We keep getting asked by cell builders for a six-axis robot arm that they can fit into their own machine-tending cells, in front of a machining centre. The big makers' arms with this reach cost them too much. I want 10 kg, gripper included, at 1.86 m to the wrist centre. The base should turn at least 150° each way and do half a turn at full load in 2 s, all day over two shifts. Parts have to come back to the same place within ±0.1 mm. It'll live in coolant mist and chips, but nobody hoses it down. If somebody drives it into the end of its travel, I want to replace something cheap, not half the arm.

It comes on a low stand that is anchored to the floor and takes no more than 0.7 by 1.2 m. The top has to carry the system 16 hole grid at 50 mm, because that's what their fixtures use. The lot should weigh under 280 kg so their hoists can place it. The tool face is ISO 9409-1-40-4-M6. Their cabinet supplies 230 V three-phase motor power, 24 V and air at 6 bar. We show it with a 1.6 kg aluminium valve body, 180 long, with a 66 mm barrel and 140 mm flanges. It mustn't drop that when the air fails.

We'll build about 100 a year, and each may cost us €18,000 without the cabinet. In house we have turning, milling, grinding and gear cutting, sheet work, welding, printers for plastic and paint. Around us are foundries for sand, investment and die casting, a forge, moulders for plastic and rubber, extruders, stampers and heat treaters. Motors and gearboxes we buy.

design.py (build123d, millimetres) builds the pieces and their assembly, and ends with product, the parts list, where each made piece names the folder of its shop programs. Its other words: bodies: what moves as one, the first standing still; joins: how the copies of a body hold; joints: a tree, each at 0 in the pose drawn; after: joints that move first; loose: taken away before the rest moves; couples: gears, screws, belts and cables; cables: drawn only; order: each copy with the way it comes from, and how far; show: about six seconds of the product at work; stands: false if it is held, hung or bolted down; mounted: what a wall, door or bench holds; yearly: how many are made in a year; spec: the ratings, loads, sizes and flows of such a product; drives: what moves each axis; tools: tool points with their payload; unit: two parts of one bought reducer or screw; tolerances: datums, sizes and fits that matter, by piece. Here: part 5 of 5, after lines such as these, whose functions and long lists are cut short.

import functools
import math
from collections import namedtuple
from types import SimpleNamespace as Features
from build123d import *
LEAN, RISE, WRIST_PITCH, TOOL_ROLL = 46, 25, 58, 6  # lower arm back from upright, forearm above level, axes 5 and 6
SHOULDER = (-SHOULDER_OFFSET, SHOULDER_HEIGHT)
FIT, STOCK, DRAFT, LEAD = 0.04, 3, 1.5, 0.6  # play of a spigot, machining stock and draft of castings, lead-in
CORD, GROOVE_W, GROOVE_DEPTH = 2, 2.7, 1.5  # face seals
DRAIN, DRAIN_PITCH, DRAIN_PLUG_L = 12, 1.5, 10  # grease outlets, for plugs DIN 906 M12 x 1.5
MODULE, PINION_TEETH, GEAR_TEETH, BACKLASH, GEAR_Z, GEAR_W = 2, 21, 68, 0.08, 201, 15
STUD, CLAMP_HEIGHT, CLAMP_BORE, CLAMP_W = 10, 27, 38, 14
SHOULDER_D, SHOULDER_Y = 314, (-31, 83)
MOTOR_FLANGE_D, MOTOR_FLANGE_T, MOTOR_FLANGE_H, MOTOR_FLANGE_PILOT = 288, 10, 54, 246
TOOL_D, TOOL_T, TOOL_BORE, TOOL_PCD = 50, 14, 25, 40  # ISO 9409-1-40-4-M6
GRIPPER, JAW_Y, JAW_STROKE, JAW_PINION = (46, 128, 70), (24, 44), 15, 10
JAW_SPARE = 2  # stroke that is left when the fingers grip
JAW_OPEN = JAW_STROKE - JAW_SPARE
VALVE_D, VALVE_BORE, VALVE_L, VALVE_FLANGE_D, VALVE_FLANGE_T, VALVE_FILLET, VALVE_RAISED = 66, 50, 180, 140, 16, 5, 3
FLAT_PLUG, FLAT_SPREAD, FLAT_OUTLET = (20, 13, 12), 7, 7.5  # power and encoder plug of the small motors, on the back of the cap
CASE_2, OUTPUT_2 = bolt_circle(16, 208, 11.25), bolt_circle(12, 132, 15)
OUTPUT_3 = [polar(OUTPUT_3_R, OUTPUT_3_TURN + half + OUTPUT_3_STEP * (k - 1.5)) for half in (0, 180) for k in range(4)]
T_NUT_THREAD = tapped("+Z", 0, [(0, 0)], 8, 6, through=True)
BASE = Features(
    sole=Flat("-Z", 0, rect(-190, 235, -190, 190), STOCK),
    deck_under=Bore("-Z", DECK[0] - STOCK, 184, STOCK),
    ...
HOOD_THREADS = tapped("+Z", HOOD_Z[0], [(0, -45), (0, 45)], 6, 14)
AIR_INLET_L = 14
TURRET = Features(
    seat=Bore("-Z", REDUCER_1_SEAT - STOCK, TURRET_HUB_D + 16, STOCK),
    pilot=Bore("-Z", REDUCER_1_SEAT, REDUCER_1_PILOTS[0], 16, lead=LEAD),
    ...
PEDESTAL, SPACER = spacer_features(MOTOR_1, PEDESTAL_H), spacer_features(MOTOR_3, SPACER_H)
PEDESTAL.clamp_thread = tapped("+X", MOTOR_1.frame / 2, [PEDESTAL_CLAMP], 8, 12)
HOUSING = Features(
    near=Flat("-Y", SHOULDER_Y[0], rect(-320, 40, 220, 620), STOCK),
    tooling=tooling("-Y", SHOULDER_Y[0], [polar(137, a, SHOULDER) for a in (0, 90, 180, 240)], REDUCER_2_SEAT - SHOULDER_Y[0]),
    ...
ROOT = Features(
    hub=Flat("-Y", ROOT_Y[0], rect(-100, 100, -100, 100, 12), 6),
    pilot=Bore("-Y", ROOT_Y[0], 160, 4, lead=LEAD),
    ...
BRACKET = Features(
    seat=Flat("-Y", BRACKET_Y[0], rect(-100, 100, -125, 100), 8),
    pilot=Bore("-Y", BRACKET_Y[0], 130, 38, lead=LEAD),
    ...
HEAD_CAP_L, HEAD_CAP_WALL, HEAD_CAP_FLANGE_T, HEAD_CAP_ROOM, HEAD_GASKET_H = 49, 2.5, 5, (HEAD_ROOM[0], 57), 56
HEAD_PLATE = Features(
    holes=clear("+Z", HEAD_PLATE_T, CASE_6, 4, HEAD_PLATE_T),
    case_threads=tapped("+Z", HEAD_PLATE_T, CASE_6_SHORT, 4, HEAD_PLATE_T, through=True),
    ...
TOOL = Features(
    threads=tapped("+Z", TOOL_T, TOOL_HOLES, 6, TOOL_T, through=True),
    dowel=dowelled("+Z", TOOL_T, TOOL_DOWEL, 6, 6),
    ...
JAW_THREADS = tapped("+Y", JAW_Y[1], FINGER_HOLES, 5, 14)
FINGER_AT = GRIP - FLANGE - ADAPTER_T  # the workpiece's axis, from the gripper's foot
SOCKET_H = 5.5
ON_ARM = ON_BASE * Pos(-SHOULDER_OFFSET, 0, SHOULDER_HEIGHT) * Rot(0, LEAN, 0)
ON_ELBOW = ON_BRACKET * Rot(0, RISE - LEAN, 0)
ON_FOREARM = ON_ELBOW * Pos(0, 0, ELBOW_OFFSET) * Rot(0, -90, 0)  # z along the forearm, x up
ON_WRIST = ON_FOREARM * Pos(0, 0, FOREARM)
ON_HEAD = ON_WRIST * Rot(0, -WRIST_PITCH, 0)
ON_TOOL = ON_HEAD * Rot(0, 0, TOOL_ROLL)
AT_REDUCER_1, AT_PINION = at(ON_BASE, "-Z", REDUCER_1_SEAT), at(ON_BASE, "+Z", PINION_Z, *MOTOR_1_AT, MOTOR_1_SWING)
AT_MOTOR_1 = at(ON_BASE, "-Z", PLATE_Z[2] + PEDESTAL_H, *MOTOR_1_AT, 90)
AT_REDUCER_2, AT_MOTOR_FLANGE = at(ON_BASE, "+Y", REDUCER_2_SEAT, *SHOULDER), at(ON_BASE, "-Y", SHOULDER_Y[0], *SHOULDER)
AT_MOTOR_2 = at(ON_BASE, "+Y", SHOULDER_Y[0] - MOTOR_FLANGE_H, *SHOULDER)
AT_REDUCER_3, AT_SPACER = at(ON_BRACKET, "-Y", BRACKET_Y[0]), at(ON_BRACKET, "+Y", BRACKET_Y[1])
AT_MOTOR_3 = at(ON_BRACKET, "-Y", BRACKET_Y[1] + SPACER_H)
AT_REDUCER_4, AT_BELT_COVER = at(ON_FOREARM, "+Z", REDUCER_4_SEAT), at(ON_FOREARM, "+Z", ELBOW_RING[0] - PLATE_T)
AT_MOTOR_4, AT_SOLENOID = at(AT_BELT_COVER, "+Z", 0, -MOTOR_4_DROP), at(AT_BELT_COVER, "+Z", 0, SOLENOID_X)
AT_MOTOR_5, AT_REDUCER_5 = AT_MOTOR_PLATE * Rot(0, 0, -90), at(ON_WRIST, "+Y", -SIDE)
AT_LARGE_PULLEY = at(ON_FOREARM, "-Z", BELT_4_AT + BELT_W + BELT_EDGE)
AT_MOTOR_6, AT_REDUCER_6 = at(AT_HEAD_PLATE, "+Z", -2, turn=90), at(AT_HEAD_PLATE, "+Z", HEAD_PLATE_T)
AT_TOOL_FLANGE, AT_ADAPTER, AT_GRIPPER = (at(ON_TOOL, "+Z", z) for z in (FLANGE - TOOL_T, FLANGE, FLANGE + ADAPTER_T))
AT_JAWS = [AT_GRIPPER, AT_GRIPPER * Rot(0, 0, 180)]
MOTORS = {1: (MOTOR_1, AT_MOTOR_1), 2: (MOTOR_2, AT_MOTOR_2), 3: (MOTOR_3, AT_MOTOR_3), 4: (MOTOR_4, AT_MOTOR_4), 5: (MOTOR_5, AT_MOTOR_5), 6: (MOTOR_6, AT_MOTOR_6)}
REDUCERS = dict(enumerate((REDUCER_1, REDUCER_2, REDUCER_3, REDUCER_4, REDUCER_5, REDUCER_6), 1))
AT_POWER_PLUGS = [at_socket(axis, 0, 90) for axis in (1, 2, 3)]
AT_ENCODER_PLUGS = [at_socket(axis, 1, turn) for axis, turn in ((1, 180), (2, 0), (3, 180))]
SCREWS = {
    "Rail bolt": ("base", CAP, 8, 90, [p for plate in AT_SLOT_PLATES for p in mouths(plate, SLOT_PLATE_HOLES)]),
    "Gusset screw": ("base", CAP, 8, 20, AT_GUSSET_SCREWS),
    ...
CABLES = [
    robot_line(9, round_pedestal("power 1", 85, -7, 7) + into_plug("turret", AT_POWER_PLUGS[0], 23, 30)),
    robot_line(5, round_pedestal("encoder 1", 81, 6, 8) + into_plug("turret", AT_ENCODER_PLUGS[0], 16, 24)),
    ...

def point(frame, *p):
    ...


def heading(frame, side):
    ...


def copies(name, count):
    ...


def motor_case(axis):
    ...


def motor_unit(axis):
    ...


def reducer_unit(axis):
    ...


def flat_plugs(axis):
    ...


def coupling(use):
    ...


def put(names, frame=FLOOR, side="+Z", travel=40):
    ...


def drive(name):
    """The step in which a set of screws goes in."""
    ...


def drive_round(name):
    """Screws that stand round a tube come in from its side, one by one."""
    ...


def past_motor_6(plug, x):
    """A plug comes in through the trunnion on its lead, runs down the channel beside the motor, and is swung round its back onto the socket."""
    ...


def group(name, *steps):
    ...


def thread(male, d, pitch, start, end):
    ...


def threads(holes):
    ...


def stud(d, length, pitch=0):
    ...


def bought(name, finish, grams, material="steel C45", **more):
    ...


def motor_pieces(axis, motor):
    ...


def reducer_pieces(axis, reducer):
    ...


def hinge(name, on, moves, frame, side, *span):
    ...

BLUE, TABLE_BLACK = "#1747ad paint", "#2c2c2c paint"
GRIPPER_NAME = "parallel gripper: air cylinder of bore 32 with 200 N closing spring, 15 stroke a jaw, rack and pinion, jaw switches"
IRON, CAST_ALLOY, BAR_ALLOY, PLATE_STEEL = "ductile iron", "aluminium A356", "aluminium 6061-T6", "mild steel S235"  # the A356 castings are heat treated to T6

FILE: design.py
MADE = {
    **dict.fromkeys(("Table top", "Table side", "Table end", "Table rib", "Table foot"), (PLATE_STEEL, TABLE_BLACK)),
    **dict.fromkeys(("Upper rail", "Lower rail"), ("aluminium 6063-T6", "aluminium")),
    **dict.fromkeys(("Base", "Turret plate", "Shoulder housing"), (IRON, BLUE)),
    **dict.fromkeys(("Root bracket", "Elbow bracket", "Elbow housing", "Wrist body"), (CAST_ALLOY, BLUE)),
    **dict.fromkeys(("Arm tube", "Tube flange"), ("structural steel S355", BLUE)),
    **dict.fromkeys(("Rear cover", "Belt cover"), (PLATE_STEEL, BLUE)),
    **dict.fromkeys(("Forearm tube", "Side cover", "Wrist head"), (BAR_ALLOY, BLUE)),
    **dict.fromkeys(("Motor pedestal", "Motor spacer", "Wrist ring", "Finger"), (BAR_ALLOY, "black paint")),
    **dict.fromkeys(("Small pulley", "Large pulley", "Head plate", "Gripper adapter"), (BAR_ALLOY, "aluminium")),
    **dict.fromkeys(("Centre gear", "Pinion"), ("case-hardening steel 16MnCr5", "steel")),
    **dict.fromkeys(("Cable tube", "Trunnion"), ("steel C45", "blackened steel")),
    **dict.fromkeys(("Battery box", "Battery lid"), ("PA12", "#b9b7ad plastic")),
    "Motor flange": (BAR_ALLOY, "#26221f paint"),
    "Collar": (BAR_ALLOY, "#77797b paint"),
    "Motor plate": (PLATE_STEEL, "zinc steel"),
    "Tool flange": ("alloy steel 42CrMo4", "zinc steel"),
    "Wrist shroud": ("PA12", "#2e3133 plastic"),
    "Head cap": ("PA12", "#1747ad plastic"),
    "Battery board": ("FR4", "green plastic"),
    "Workpiece": (BAR_ALLOY, "aluminium"),
    "Cable sleeve": (BAR_ALLOY, "aluminium"),
    "Slot plate": (PLATE_STEEL, "zinc steel"),
    "Harness stay": (PLATE_STEEL, BLUE),
    "Stop pin": ("structural steel S355", "blackened steel"),
    "Stop buffer": ("TPU", "#1747ad plastic"),
    "Tube bush": ("acetal (POM)", "black plastic"),
    "Shroud gasket": ("foam", "black rubber"),
    "Finger pad": ("rubber NBR", "black rubber"),
    "Elbow stop pin": ("structural steel S355", "blackened steel"),
    **dict.fromkeys(("Side gasket", "Head gasket", "Rear gasket", "Lid gasket"), ("foam", "black rubber")),
    **dict.fromkeys(("Lead spool", "Lead guide"), ("PA12", "white plastic")),
    "Clamp block": (BAR_ALLOY, "aluminium"),
    "Turret stay": (PLATE_STEEL, BLUE),
}
BODIES = {
    "base": ["Base-1", "Table top-1", "Reducer 1 output-1"],
    "turret": ["Turret plate-1", "Shoulder housing-1", "Motor pedestal-1", "Motor flange-1", "Reducer 1 case-1", "Reducer 2 case-1", "Gear bearing outer ring-1", "Tube seal-1",
               *motor_case(1), *motor_case(2), *copies("Power plug", 2), *copies("Encoder plug", 2), "Turret O-ring-1", "Case O-ring-1", *copies("Motor O-ring", 2), "Flange O-ring-1",
               *copies("Neck dowel", 2), "Stop pin-2", "Stop pin-3", "Stop buffer-2", "Stop buffer-3", "Harness clamp-1", "Harness clamp-5", *copies("Grease nipple", 2),
               "Foot O-ring-1", *copies("Neck O-ring", 3), "Turret stay-1", "Harness clamp-8", "Harness clamp-9"],
    "lower arm": ["Root bracket-1", "Arm tube-1", *copies("Tube flange", 2), "Elbow bracket-1", "Motor spacer-1", "Reducer 2 output-1", "Reducer 3 case-1", *motor_case(3),
                  "Power plug-3", "Encoder plug-3", "Elbow O-ring-1", "Spacer O-ring-1", "Harness clamp-2", "Harness clamp-3", "Grease nipple-3", "Grease plug-2", "Foot O-ring-2", "Output O-ring-1",
                  *copies("Arm dowel", 4), *copies("Output 2 washer", len(OUTPUT_2))],
    "elbow": ["Elbow housing-1", "Reducer 3 output-1", "Reducer 4 case-1", "Belt cover-1", "Grommet-1", "Solenoid valve-1", "Elbow belt-1", *motor_case(4), *flat_plugs(4), "Elbow stop pin-1", "Stop buffer-4",
              "Output O-ring-2", "Elbow dowel-1", "Grease plug-3", "Window plug-1", "Harness stay-1", "Harness clamp-6", *copies("Output 3 washer", len(OUTPUT_3))],

    "forearm": ["Forearm tube-1", "Collar-1", "Cable sleeve-1", "Reducer 4 output-1", "Wrist ring-1", "Wrist body-1", "Motor plate-1", "Wrist belt-1", "Reducer 5 case-1", "Fork bearing outer ring-1",
                "Wrist shroud-1", "Side cover-1", "Wrist gland-1", *motor_case(5), *flat_plugs(5), "Shroud gasket-1", "Lead clamp-1", *copies("Forearm dowel", 3),
                "Side gasket-1", "Lead guide-1", "Forearm grip-1", *coupling("Power"), *coupling("Encoder")],
    "head": ["Wrist head-1", "Trunnion-1", "Head cap-1", "Head plate-1", "Reducer 5 output-1", "Reducer 6 case-1", "Fork bearing inner ring-1", *motor_case(6), *flat_plugs(6),
             "Lead grip-1", "Lead spool-1", "Head gasket-1", "Motor 6 O-ring-1", "Case 6 O-ring-1"],
    "tool": ["Tool flange-1", "Reducer 6 output-1", "Tool O-ring-1", "Tool dowel-1", "Gripper adapter-1", "Gripper body-1"],
    "workpiece": ["Workpiece-1"],
    "jaw pinion": ["Gripper pinion-1"],
    "far jaw": ["Gripper jaw-1", "Finger-1", "Finger pad-1"],
    "near jaw": ["Gripper jaw-2", "Finger-2", "Finger pad-2"],
    "centre gear": ["Centre gear-1", "Reducer 1 input-1", "Gear bearing inner ring-1"],
    "rotor 1": ["Motor 1 rotor-1", "Pinion-1"],
    "rotor 2": ["Motor 2 rotor-1", "Reducer 2 input-1"],
    "rotor 3": ["Motor 3 rotor-1", "Reducer 3 input-1"],
    "rotor 4": ["Motor 4 rotor-1", "Small pulley-1"],
    "input 4": ["Reducer 4 input-1", "Large pulley-1"],
    "rotor 5": ["Motor 5 rotor-1", "Small pulley-2"],
    "input 5": ["Reducer 5 input-1", "Small pulley-3"],
    "rotor 6": ["Motor 6 rotor-1", "Reducer 6 input-1"],
}
EYE_PATHS = [[[0, 0, -22], [0, 37, 0], [0, 0, -100]], [[0, 0, -120]], [[0, 0, -120]], [[0, 90, 0], [0, 0, -60]]]

product = {
    "name": "Six-axis industrial robot arm",
    "yearly": 100,
    "pieces": {
        **{name: {"folder": name.lower().replace(" ", "_"), "material": material, "finish": finish} for name, (material, finish) in MADE.items()},
        **{name: piece for axis, (motor, _) in MOTORS.items() for name, piece in motor_pieces(axis, motor).items()},
        **{name: piece for axis, reducer in REDUCERS.items() for name, piece in reducer_pieces(axis, reducer).items()},
        **{name: {"bought": f"{standard} {'M' * (standard != 'TAPPING')}{size}x{length}", "finish": "blackened steel"} for name, (_, standard, size, length, _) in SCREWS.items()},
        **{f"{name} O-ring": {"bought": f"ORING {groove.d}x{CORD}", "material": "rubber NBR"} for name, groove in (
            ("Turret", TURRET.groove), ("Case", HOUSING.groove), ("Motor", PEDESTAL.groove), ("Flange", HOUSING.flange_groove), ("Elbow", BRACKET.groove), ("Spacer", SPACER.groove),
            ("Foot", SPACER.foot_groove), ("Output", ROOT.groove), ("Neck", TURRET.neck_grooves.screw_0), ("Tube", BASE.tube_groove), ("Deck", BASE.seat_groove),
            ("Motor 6", HEAD_PLATE.motor_groove), ("Case 6", HEAD_PLATE.case_groove), ("Tool", TOOL.groove))},
        **{f"Gear bearing {ring} ring": bought("ball bearing 6812 C3, 60 x 78 x 10", "steel", 52, "bearing steel 100Cr6") for ring in ("inner", "outer")},
        **{f"Fork bearing {ring} ring": bought("ball bearing 6811-2RS, 55 x 72 x 9", "steel", 41, "bearing steel 100Cr6") for ring in ("inner", "outer")},
        "Tube seal": bought("shaft seal 48 x 62 x 8", "black rubber", 18, "rubber NBR"),
        "Elbow belt": bought("timing belt HTD 305-5M-9", "black rubber", 11, "rubber CR"),
        "Wrist belt": bought("timing belt HTD 375-5M-9", "black rubber", 14, "rubber CR"),
        "Gusset": bought("die-cast gusset 86 x 86 for 45 series rails", "aluminium", 210, "aluminium A380"),
        "Slot nut": bought("T-slot nut M8 for slot 10", "zinc steel", 14, threads=threads(T_NUT_THREAD)),
        "Eye bolt": bought("lifting eye bolt DIN 580 M12 x 24", "zinc steel", 180, threads=stud(12, 24)),
        "Eye washer": {"bought": "ISO7089 M12"},
        "Eye nut": {"bought": "ISO4032 M12"},
        "Foot washer": {"bought": "ISO7089 M16", "finish": "blackened steel"},
        "Foot nut": {"bought": "ISO4032 M16"},
        "Neck dowel": {"bought": "ISO2338 8x20"},
        "Tool dowel": {"bought": "ISO2338 6x12"},
        "Arm dowel": {"bought": "ISO2338 8x20"},
        "Elbow dowel": {"bought": "ISO2338 10x20"},
        "Forearm dowel": {"bought": "ISO2338 5x12"},
        **dict.fromkeys(("Output 2 washer", "Output 3 washer"), {"bought": "ISO7089 M10", "finish": "blackened steel"}),
        "Connector housing": bought("heavy-duty modular connector, panel housing with gasket, two 6-pole 40 A and two 12-pole 10 A 250 V modules", "#8d9391 paint", 480, "aluminium A380", threads=threads(HOOD_THREADS)),
        "Connector hood": bought("heavy-duty connector hood with side gland M32", "#8d9391 paint", 320, "aluminium A380"),
        "Signal connector": bought("heavy-duty connector, panel housing size 10B with gasket and 42-pole signal insert", "#8d9391 paint", 190, "aluminium A380"),
        "Air inlet": bought("push-in bulkhead union M12 x 1 for 6 mm hose", "zinc steel", 20, "brass C360", threads=stud(12, AIR_INLET_L, 1)),
        **{f"{name} plug": bought(f"keyed M{size} {use}", finish, grams, "zinc", threads=[thread(False, size, 1, (0, 0, 0), (0, 0, SOCKET_H + 0.5))]) for name, size, use, finish, grams in (
            ("Power", 23, "angled power plug 30 A 630 V", "black plastic", 130), ("Encoder", 16, "angled encoder plug", "zinc steel", 45))},
        "Flat power plug": bought("keyed low-profile servo power and brake plug, 6 poles, 9 A 250 V", "black plastic", 4, "PBT-GF30"),
        "Flat encoder plug": bought("keyed low-profile screened encoder plug, 7 poles", "black plastic", 4, "PBT-GF30"),
        "Harness clamp": bought("cushioned strap clamp for bundles of 20 to 38, M8", "black plastic", 35, "PA6", threads=stud(8, STUD)),
        "Grease nipple": bought("grease nipple DIN 71412 M6", "zinc steel", 3, threads=stud(6, 5.5)),
        "Grease plug": bought("socket plug DIN 906 M12 x 1.5", "zinc steel", 7, threads=stud(DRAIN, DRAIN_PLUG_L, DRAIN_PITCH)),
        "Lead clamp": bought("screw-down clip for two flat cables 9 x 1.6", "black plastic", 1, "PA6"),
        "Lead grip": bought("slit strain-relief insert 30 x 6 for two flat cables", "black rubber", 5, "rubber NBR"),
        "Forearm grip": bought("slit seven-hole strain-relief insert 56 x 10", "black rubber", 28, "rubber NBR"),
        **{f"{use} coupling {part}": bought(f"keyed and latched in-line coupling, {rating}", "black plastic", grams, "PBT-GF30")
           for use, rating in (("Power", "6 poles, 5 A 250 V"), ("Encoder", "screened, 7 poles")) for part, grams in (("socket", 3), ("plug", 2))},
        "Battery grommet": bought("sealing grommet 3 x 12 x 4", "black rubber", 1, "rubber NBR"),
        "Window plug": bought("blanking grommet 16 x 6", "black rubber", 3, "rubber NBR"),
        "Earth lug": bought("earth ring terminal DIN 46234, M6, 6 mm2", "zinc steel", 2, "copper"),
        "Earth washer": bought("toothed lock washer DIN 6798 A6.4", "zinc steel", 0.4),
        "Grommet": bought("split strain-relief grommet 22 x 34 x 6", "black rubber", 8, "rubber NBR"),
        "Wrist gland": bought("multi-hole cable gland M16", "black plastic", 8, "PA6", threads=stud(16, 8, 1.5)),
        "Solenoid valve": bought("5/2 solenoid valve 24 V 2 W with plug, push-in fittings and silencers", "dark grey plastic", 90, "aluminium A380"),
        "Gripper body": bought(GRIPPER_NAME, "#8b9090 paint", 1050, BAR_ALLOY),
        "Gripper jaw": bought(GRIPPER_NAME, "steel", 120, threads=threads(JAW_THREADS)),
        "Gripper pinion": bought(GRIPPER_NAME, "steel", 5),
    },
    "bodies": {body: listed + [copy for name, screw in SCREWS.items() if screw[0] == body for copy in copies(name, len(screw[4]))] for body, listed in BODIES.items()},
    "joins": [
        # MIG fillet welds
        *[["Table top-1", plate, "weld"] for name in ("Table side", "Table end", "Table rib") for plate in copies(name, 2)],
        *[[plate, side, "weld"] for name in ("Table foot", "Table end", "Table rib") for plate in copies(name, 2) for side in copies("Table side", 2)],
        *[["Arm tube-1", flange, "weld"] for flange in copies("Tube flange", 2)],  # full-penetration butt welds, stress relieved before the flanges are machined
        ["Gear bearing inner ring-1", "Centre gear-1", "press"], ["Tube seal-1", "Turret plate-1", "press"],
        ["Fork bearing inner ring-1", "Trunnion-1", "press"],
        *[[dowel, "Turret plate-1", "press"] for dowel in copies("Neck dowel", 2)], ["Tool dowel-1", "Tool flange-1", "press"],  # m6 in H7, drawn at size
        *[[dowel, piece, "press"] for dowel, piece in zip(copies("Arm dowel", 4), ("Root bracket-1", "Root bracket-1", "Elbow bracket-1", "Elbow bracket-1"))],
        *[[dowel, piece, "press"] for dowel, piece in zip(copies("Forearm dowel", 3), ("Collar-1", "Wrist ring-1", "Wrist ring-1"))],
        ["Elbow dowel-1", "Reducer 3 output-1", "press"],  # on the bench, with the carrier backed between its crankshaft wheels
        *[[sleeve, pin, "press"] for sleeve, pin in zip(copies("Stop buffer", 4), copies("Stop pin", 3) + ["Elbow stop pin-1"])],
        *[[bush, "Cable tube-1", "press"] for bush in copies("Tube bush", 2)], ["Lead grip-1", "Trunnion-1", "press"], ["Forearm grip-1", "Wrist ring-1", "press"],
        *[[bush, "Cable tube-1", "snap"] for bush in copies("Tube bush", 2)],  # pressed home, its barb springs into the tube's groove
        *[[rubber, finger, "glue"] for rubber, finger in zip(copies("Finger pad", 2), copies("Finger", 2))],
        *[[f"{name} gasket-1", cover, "glue"] for name, cover in (("Shroud", "Wrist shroud-1"), ("Side", "Side cover-1"), ("Head", "Head cap-1"), ("Rear", "Rear cover-1"), ("Lid", "Battery lid-1"))],
    ],
    # Mastering: a gauge pin passes both zero holes with axis 1 ahead, the lower arm upright, the forearm upright and the wrist straight;
    # a stepped key lies in both zero notches of axis 4, and of axis 6.
    # Floor and table lie within the arm's reach, as with every arm of its kind: the controller's Cartesian limits keep elbow, wrist and tool off them.
    "joints": [
        hinge("axis 1", "base", "turret", AT_REDUCER_1, "-Z", -170, 170),
        hinge("axis 2", "turret", "lower arm", AT_REDUCER_2, "-Z", LEAN - 60, LEAN + 115),  # a stop pin lies just beyond each end, short of motor 1
        hinge("axis 3", "lower arm", "elbow", AT_REDUCER_3, "+Z", -155 - LEAN + RISE, 80 - LEAN + RISE),
        hinge("axis 4", "elbow", "forearm", AT_REDUCER_4, "+Z", -170, 170),
        hinge("axis 5", "forearm", "head", AT_REDUCER_5, "-Z", -125 - WRIST_PITCH, 125 - WRIST_PITCH),
        hinge("axis 6", "head", "tool", AT_REDUCER_6, "+Z", -360 - TOOL_ROLL, 360 - TOOL_ROLL),
        *[{"name": name, "type": "slide", "on": "tool", "moves": jaw, "at": point(place, 0, JAW_Y[1], GRIPPER[2] - 10), "axis": heading(place, "+Y"), "range": [-JAW_SPARE, JAW_OPEN]}
          for name, jaw, place in zip(("grip", "second jaw"), ("far jaw", "near jaw"), AT_JAWS)],
        {"name": "workpiece", "type": "slide", "on": "tool", "moves": "workpiece", "at": point(AT_GRIPPER, 0, 0, FINGER_AT), "axis": heading(AT_GRIPPER, "+Z"),
         "range": [0, VALVE_D], "loose": True, "after": {"grip": JAW_OPEN}},  # the fingers clamp it by spring and air, and it is loose only once they open
        hinge("jaw pinion", "tool", "jaw pinion", AT_GRIPPER, "+Z"),
        hinge("centre gear", "turret", "centre gear", AT_REDUCER_1, "-Z"),
        hinge("rotor 1", "turret", "rotor 1", AT_MOTOR_1, "-Z"),
        hinge("rotor 2", "turret", "rotor 2", AT_MOTOR_2, "-Z"),
        hinge("rotor 3", "lower arm", "rotor 3", AT_MOTOR_3, "+Z"),
        hinge("input 4", "elbow", "input 4", AT_REDUCER_4, "+Z"),
        hinge("rotor 4", "elbow", "rotor 4", AT_MOTOR_4, "+Z"),
        hinge("input 5", "forearm", "input 5", AT_REDUCER_5, "-Z"),
        hinge("rotor 5", "forearm", "rotor 5", AT_MOTOR_5, "+Z"),
        hinge("rotor 6", "head", "rotor 6", AT_MOTOR_6, "+Z"),
    ],
    "couples": [
        *[{"follows": follows, "drive": f"axis {axis}", "ratio": ratio, "between": [f"Reducer {axis} input-1", f"Reducer {axis} output-1"], "unit": True}
          for axis, follows, ratio in ((1, "centre gear", -36.75), (2, "rotor 2", 121), (3, "rotor 3", 105), (4, "input 4", 51), (5, "input 5", -80), (6, "rotor 6", -50))],
        {"follows": "rotor 1", "drive": "centre gear", "ratio": -GEAR_TEETH / PINION_TEETH, "between": ["Pinion-1", "Centre gear-1"]},
        {"follows": "rotor 4", "drive": "input 4", "between": ["Small pulley-1", "Large pulley-1"], "belt": "Elbow belt-1"},
        {"follows": "rotor 5", "drive": "input 5", "between": ["Small pulley-2", "Small pulley-3"], "belt": "Wrist belt-1"},
        {"follows": "jaw pinion", "drive": "grip", "ratio": math.degrees(2 / JAW_PINION), "between": ["Gripper pinion-1", "Gripper jaw-1"], "unit": True},
        {"follows": "second jaw", "drive": "jaw pinion", "ratio": math.radians(JAW_PINION / 2), "between": ["Gripper jaw-2", "Gripper pinion-1"], "unit": True},
    ],
    # rated: the motor's torque times ratio and efficiency (0.8 cycloidal, 0.7 strain wave, 0.97 belt), or the reducer's rating if that is less
    # At full reach and load, with axes 1 and 2 both at speed and on ramps of 0.4 s, reducer 1 is tilted with 2320 of its 2450 N m; there, peak torque is left to emergency stops.
    "drives": [
        *[{"joint": f"axis {axis}", "by": [f"Motor {axis} stator-1", f"Motor {axis} rotor-1"], "rated": rated, "peak": peak, "speed": speed, "brake": True}
          for axis, rated, peak, speed in ((1, 685, 2050, 150), (2, 784, 1960, 140), (3, 319, 957, 170), (4, 48, 150, 300), (5, 34, 74, 300), (6, 11, 33, 500))],
        {"joint": "grip", "by": ["Gripper body-1", "Gripper jaw-1"], "rated": 400, "peak": 480, "speed": 80},
    ],
    "tools": [{"on": "Tool flange-1", "at": point(AT_ADAPTER), "payload_kg": 10}],  # gripper and workpiece are part of it
    "cables": CABLES,
    "order": [
        group("stand",
              put("Table top-1"), put(copies("Table rib", 2), side="-Z"), put("Table side-1", side="-X"), put("Table side-2", side="+X"),
              put(copies("Table end", 2), side="-Z", travel=100), put(copies("Table foot", 2), side="-Z"),
              put(copies("Upper rail", 2), side="-Z"), put(copies("Lower rail", 2), side="-Z"),
              put(copies("Slot plate", 4)[::2], side="-X", travel=180), put(copies("Slot plate", 4)[1::2], side="+X", travel=140), drive("Rail bolt"),
              put([f"Slot nut-{k}" for k in (1, 2, 5, 6)], side="-X", travel=70), put([f"Slot nut-{k}" for k in (3, 4, 7, 8)], side="+X", travel=70),
              put(copies("Gusset", 4), side="-Z", travel=90), put(copies("Gusset screw", 4), side="+Y", travel=120), put(copies("Gusset screw", 8)[4:], side="-Y", travel=120)),
        group("reducer 1", put(reducer_unit(1)), put("Centre gear-1"), drive("Centre gear screw"), put(["Gear bearing inner ring-1", "Gear bearing outer ring-1"])),
        group("base", put("Base-1"), put("Deck O-ring-1", travel=90), put("Grease plug-1", side="+Y")),
        group("clamp block", put("Clamp block-1"), put("Harness clamp-7", side="+X")),
        group("turret",
              put("Turret plate-1"), put(copies("Neck dowel", 2) + copies("Neck O-ring", 3)), put("Shoulder housing-1"), drive("Neck screw"), put(["Tube seal-1", "Turret O-ring-1"], side="-Z", travel=70),
              put("@reducer 1", side="-Z", travel=60), drive("Case 1 screw"), put("@base", side="-Z", travel=90), drive("Output 1 screw"),
              put(["Tube O-ring-1", "Harness clamp-4", "Earth lug-1"], side="-Z", travel=130), put("Earth washer-1", side="-Z", travel=130), drive("Earth screw"),
              put("Cable tube-1", side="-Z", travel=250), drive("Cable tube screw"), put("Tube bush-1", side="-Z", travel=120), put("Tube bush-2"),
              put("@clamp block", side="-Z", travel=130), drive("Clamp block screw")),
        {"put": ["@stand"]}, put("@turret"), put(copies("Foot washer", 4)), drive("Foot bolt"), put(copies("Foot nut", 4), side="-Z", travel=25),
        put(copies("Eye bolt", 3), travel=120), put("Eye bolt-4", side="-Y"), *[{"put": [f"Eye {part}-{k}"], "path": path} for k, path in enumerate(EYE_PATHS, 1) for part in ("washer", "nut")],
        put("Connector housing-1", side="-Y"), drive("Connector screw"), put("Connector hood-1", side="-Y"), drive("Hood screw"),
        group("turret stay", put("Turret stay-1"), put(["Harness clamp-1", "Harness clamp-9"], side="-X"), put("Harness clamp-8", side="+X")), put("@turret stay"), drive("Turret stay screw"),
        put("Grease nipple-1", travel=12), put("Stop pin-1"), drive("Stop 1 screw"), put("Stop buffer-1"),
        group("pedestal", put("Motor pedestal-1"), put("Foot O-ring-1", side="-Z"), put("Harness clamp-5", side="+X")), put("@pedestal"), drive("Pedestal screw"), put("Motor O-ring-1"),
        group("motor 1", put(motor_unit(1)), put("Pinion-1", side="-Z", travel=50), drive("Pinion screw")), put("@motor 1", travel=110), drive("Motor 1 screw"),
        put("Case O-ring-1", side="+Y", travel=50), put(reducer_unit(2), side="+Y", travel=160), drive("Case 2 screw"),
        put("Flange O-ring-1", side="-Y", travel=50), put("Motor flange-1", side="-Y", travel=60), drive("Motor flange screw"),
        put(["Motor O-ring-2", "Grease nipple-2"], side="-Y"), put(motor_unit(2), side="-Y", travel=60), drive("Motor 2 screw"), drive("Input 2 screw"),
        group("root bracket", put("Root bracket-1"), put("Output O-ring-1", side="-Y", travel=70), put(copies("Arm dowel", 2), ON_ARM)),
        put("@root bracket", side="+Y", travel=70), put(copies("Output 2 washer", len(OUTPUT_2)), side="+Y"), drive("Output 2 screw"),
        put(["Stop pin-2", "Stop pin-3", "Harness clamp-2", "Grease plug-2"], side="+Y"), drive("Stop 2 screw"), put(["Stop buffer-2", "Stop buffer-3"], side="+Y"),
        group("arm tube", put("Arm tube-1"), put("Tube flange-1", ON_ARM, "-Z"), put("Tube flange-2", ON_ARM)), put("@arm tube", ON_ARM), *drive_round("Lower flange screw"),
        group("elbow bracket", put("Elbow bracket-1"), put(copies("Arm dowel", 4)[2:], ON_ARM, "-Z")),
        put("@elbow bracket", ON_ARM), *drive_round("Upper flange screw"), put("Harness clamp-3", ON_ARM), put("Grease nipple-3", ON_ARM, "+X"),
        group("spacer", put("Motor spacer-1"), put("Foot O-ring-2", side="-Y")), group("reducer 3", put(reducer_unit(3)), put("Elbow dowel-1", side="-Y")),
        put("@spacer", side="+Y", travel=10), drive("Spacer screw"), put("Elbow O-ring-1", side="-Y"), put("@reducer 3", side="-Y", travel=90), drive("Case 3 screw"),
        put("Spacer O-ring-1", side="+Y"), put(motor_unit(3), side="+Y", travel=50), drive("Motor 3 screw"), drive("Input 3 screw"),
        group("elbow housing", put("Elbow housing-1"), put(["Output O-ring-2", "Elbow stop pin-1"], side="+Y"), drive("Stop 3 screw"), put("Stop buffer-4", side="+Y"),
              put("Grease plug-3", ON_ELBOW, "+X")),
        put("@elbow housing", side="-Y", travel=20), put(copies("Output 3 washer", len(OUTPUT_3)), side="-Y"), drive("Output 3 screw"),
        group("reducer 4", put(reducer_unit(4)), put("Large pulley-1", ON_FOREARM, "-Z"),
              put("Input 4 set screw-1", AT_LARGE_PULLEY, "+X", 12), put("Input 4 set screw-2", AT_LARGE_PULLEY, "+Y", 12)),
        put("@reducer 4", ON_FOREARM, travel=50), drive("Case 4 screw"), put("Elbow belt-1", ON_FOREARM, "-Z", 25),
        group("belt cover", put("Belt cover-1"), put(["Grommet-1", "Solenoid valve-1"], ON_FOREARM, "-Z"), drive("Valve screw")), put("@belt cover", ON_FOREARM, "-Z", 30),
        group("motor 4", put(motor_unit(4)), put("Small pulley-1", ON_FOREARM), drive("Rotor 4 set screw")),
        put("@motor 4", ON_FOREARM, "-Z", 35), drive("Motor 4 screw"), drive("Belt cover screw"), put(["Window plug-1", "Harness stay-1", *flat_plugs(4)], ON_FOREARM, "-Z"),
        drive("Stay screw"), drive("Plug 4 screw"), put("Harness clamp-6", ON_FOREARM, "+X", 12),
        group("collar", put("Collar-1"), put("Forearm dowel-1", ON_FOREARM)),
        group("wrist ring", put("Wrist ring-1"), put("Forearm dowel-2", ON_FOREARM, "-Z"), put("Forearm dowel-3", ON_FOREARM)),
        group("forearm", put("Forearm tube-1"), put("@collar", ON_FOREARM, "-Z"), drive("Collar screw"), put("@wrist ring", ON_FOREARM), drive("Ring screw")),
        put("Cable sleeve-1", ON_FOREARM, travel=70), put("@forearm", ON_FOREARM), *drive_round("Output 4 screw"),
        group("tool flange", put("Tool flange-1"), put("Tool dowel-1", ON_TOOL), put("Tool O-ring-1", ON_HEAD, "-Z")),
        group("axis 6", put("Head plate-1"), put("Motor 6 O-ring-1", ON_HEAD, "-Z"), put(motor_unit(6), ON_HEAD, "-Z"), drive("Motor 6 screw"), put("Case 6 O-ring-1", ON_HEAD),
              put(reducer_unit(6), ON_HEAD), drive("Head plate screw"), drive("Input 6 screw"), put("@tool flange", ON_HEAD), drive("Output 6 screw")),
        group("trunnion", put("Trunnion-1"), put(["Fork bearing inner ring-1", "Fork bearing outer ring-1"], side="-Y")),  # pressed on by its inner ring
        group("motor 5", put("Motor plate-1"), put(motor_unit(5), side="+Y"), drive("Motor 5 screw"), put("Small pulley-2", side="-Y"), drive("Rotor 5 set screw")),
        group("wrist",
              put("Wrist body-1"), put("Wrist head-1", ON_WRIST, travel=110), put(reducer_unit(5), side="-Y"), drive("Case 5 screw"), drive("Output 5 screw"),
              put("@trunnion", side="+Y"), drive("Trunnion screw"), put("@axis 6", ON_HEAD, travel=120), drive("Case 6 screw"),
              put("@motor 5", side="-Y", travel=115), drive("Motor plate screw"),
              put("Wrist belt-1", side="-Y"), put("Small pulley-3", side="-Y"), drive("Input 5 set screw"), put("Wrist gland-1", ON_WRIST, "+X")),
        put("Forearm grip-1", ON_WRIST), put("@wrist", ON_WRIST), *drive_round("Wrist screw"),
        *[put(f"{name} plug-{k}", place, travel=10) for name, places in (("Power", AT_POWER_PLUGS), ("Encoder", AT_ENCODER_PLUGS)) for k, place in enumerate(places, 1)],
        *[past_motor_6(plug, x) for plug, x in zip(flat_plugs(6), (FLAT_SPREAD, -FLAT_SPREAD))], drive("Plug 6 screw"),
        group("head cap", put("Head cap-1"), put("Head gasket-1", ON_HEAD)), put("@head cap", ON_HEAD, "-Z", HEAD_CAP_L), drive("Head cap screw"),
        put([*flat_plugs(5), "Lead grip-1", "Lead clamp-1"], side="+Y"), drive("Plug 5 screw"), put("Lead spool-1", side="+Y"), drive("Spool screw"),
        put("Lead guide-1", side="+Y"), drive("Guide screw"), drive("Lead clamp screw"), put(coupling("Power"), side="+Y"), put(coupling("Encoder"), side="+Y"), drive("Coupling screw"),
        group("side cover", put("Side cover-1"), put("Side gasket-1", side="-Y")),
        group("shroud", put("Wrist shroud-1"), put("Shroud gasket-1", side="+Y", travel=100)),
        put("@shroud", side="-Y", travel=135), drive("Shroud screw"), put("@side cover", side="+Y"), drive("Side cover screw"),
        group("rear cover", put("Rear cover-1"), put("Rear gasket-1", side="-X"), put("Battery grommet-1", side="+X")),
        put("@rear cover", side="+X"), drive("Rear cover screw"), put(["Signal connector-1", "Air inlet-1", "Battery box-1"], side="+X"), drive("Signal screw"), drive("Battery box screw"),
        put("Battery board-1", side="+X"), drive("Board screw"), group("battery lid", put("Battery lid-1"), put("Lid gasket-1", side="-X")), put("@battery lid", side="+X"), drive("Lid screw"),
        put("Gripper adapter-1", ON_TOOL), drive("Adapter screw"), put(["Gripper body-1", "Gripper pinion-1", *copies("Gripper jaw", 2)], ON_TOOL), drive("Gripper screw"),
        group("far finger", put("Finger-1"), put("Finger pad-1", ON_TOOL, "-Y")), group("near finger", put("Finger-2"), put("Finger pad-2", ON_TOOL, "+Y")),
        put("@far finger", ON_TOOL, "+Y"), drive("Far finger screw"), put("Workpiece-1", ON_TOOL, "-Y", 120), put("@near finger", ON_TOOL, "-Y", 60), drive("Near finger screw"),
    ],
    "show": [
        {"move": {"axis 1": -50, "axis 2": 75, "axis 3": -15, "axis 5": -30, "axis 6": -6}, "seconds": 1.2},
        {"move": {"grip": JAW_OPEN}, "seconds": 0.3},
        {"move": {"grip": 0}, "seconds": 0.3},
        {"move": {"axis 1": 30, "axis 2": 30, "axis 3": 0, "axis 4": 40, "axis 5": 15, "axis 6": 90}, "seconds": 1.2},
        {"move": {"axis 1": 125, "axis 2": 65, "axis 3": -25, "axis 4": 90, "axis 5": -10, "axis 6": 180}, "seconds": 1.4},
        {"move": {f"axis {axis}": 0 for axis in MOTORS}, "seconds": 1.8},
    ],
    "tolerances": {  # the register that centres the input gear of reducer 2
        "Motor flange": {"features": [{"at": [(MOTOR_FLANGE_PILOT - FIT) / 2, 0, -2], "size": [0, 0.035]}]},
        "Shoulder housing": {"features": [{"at": [SHOULDER[0], SHOULDER_Y[0] + 2, SHOULDER[1] + MOTOR_FLANGE_PILOT / 2], "size": [0, 0.05]}]},
    },
    "stands": False,
    "mounted": copies("Gusset", 4),  # an M10 anchor through each holds it to the floor
    "spec": {"grams": 250000, "volts": 230, "mates": [["Tool flange-1", f"PCD {TOOL_PCD}"]]},
}
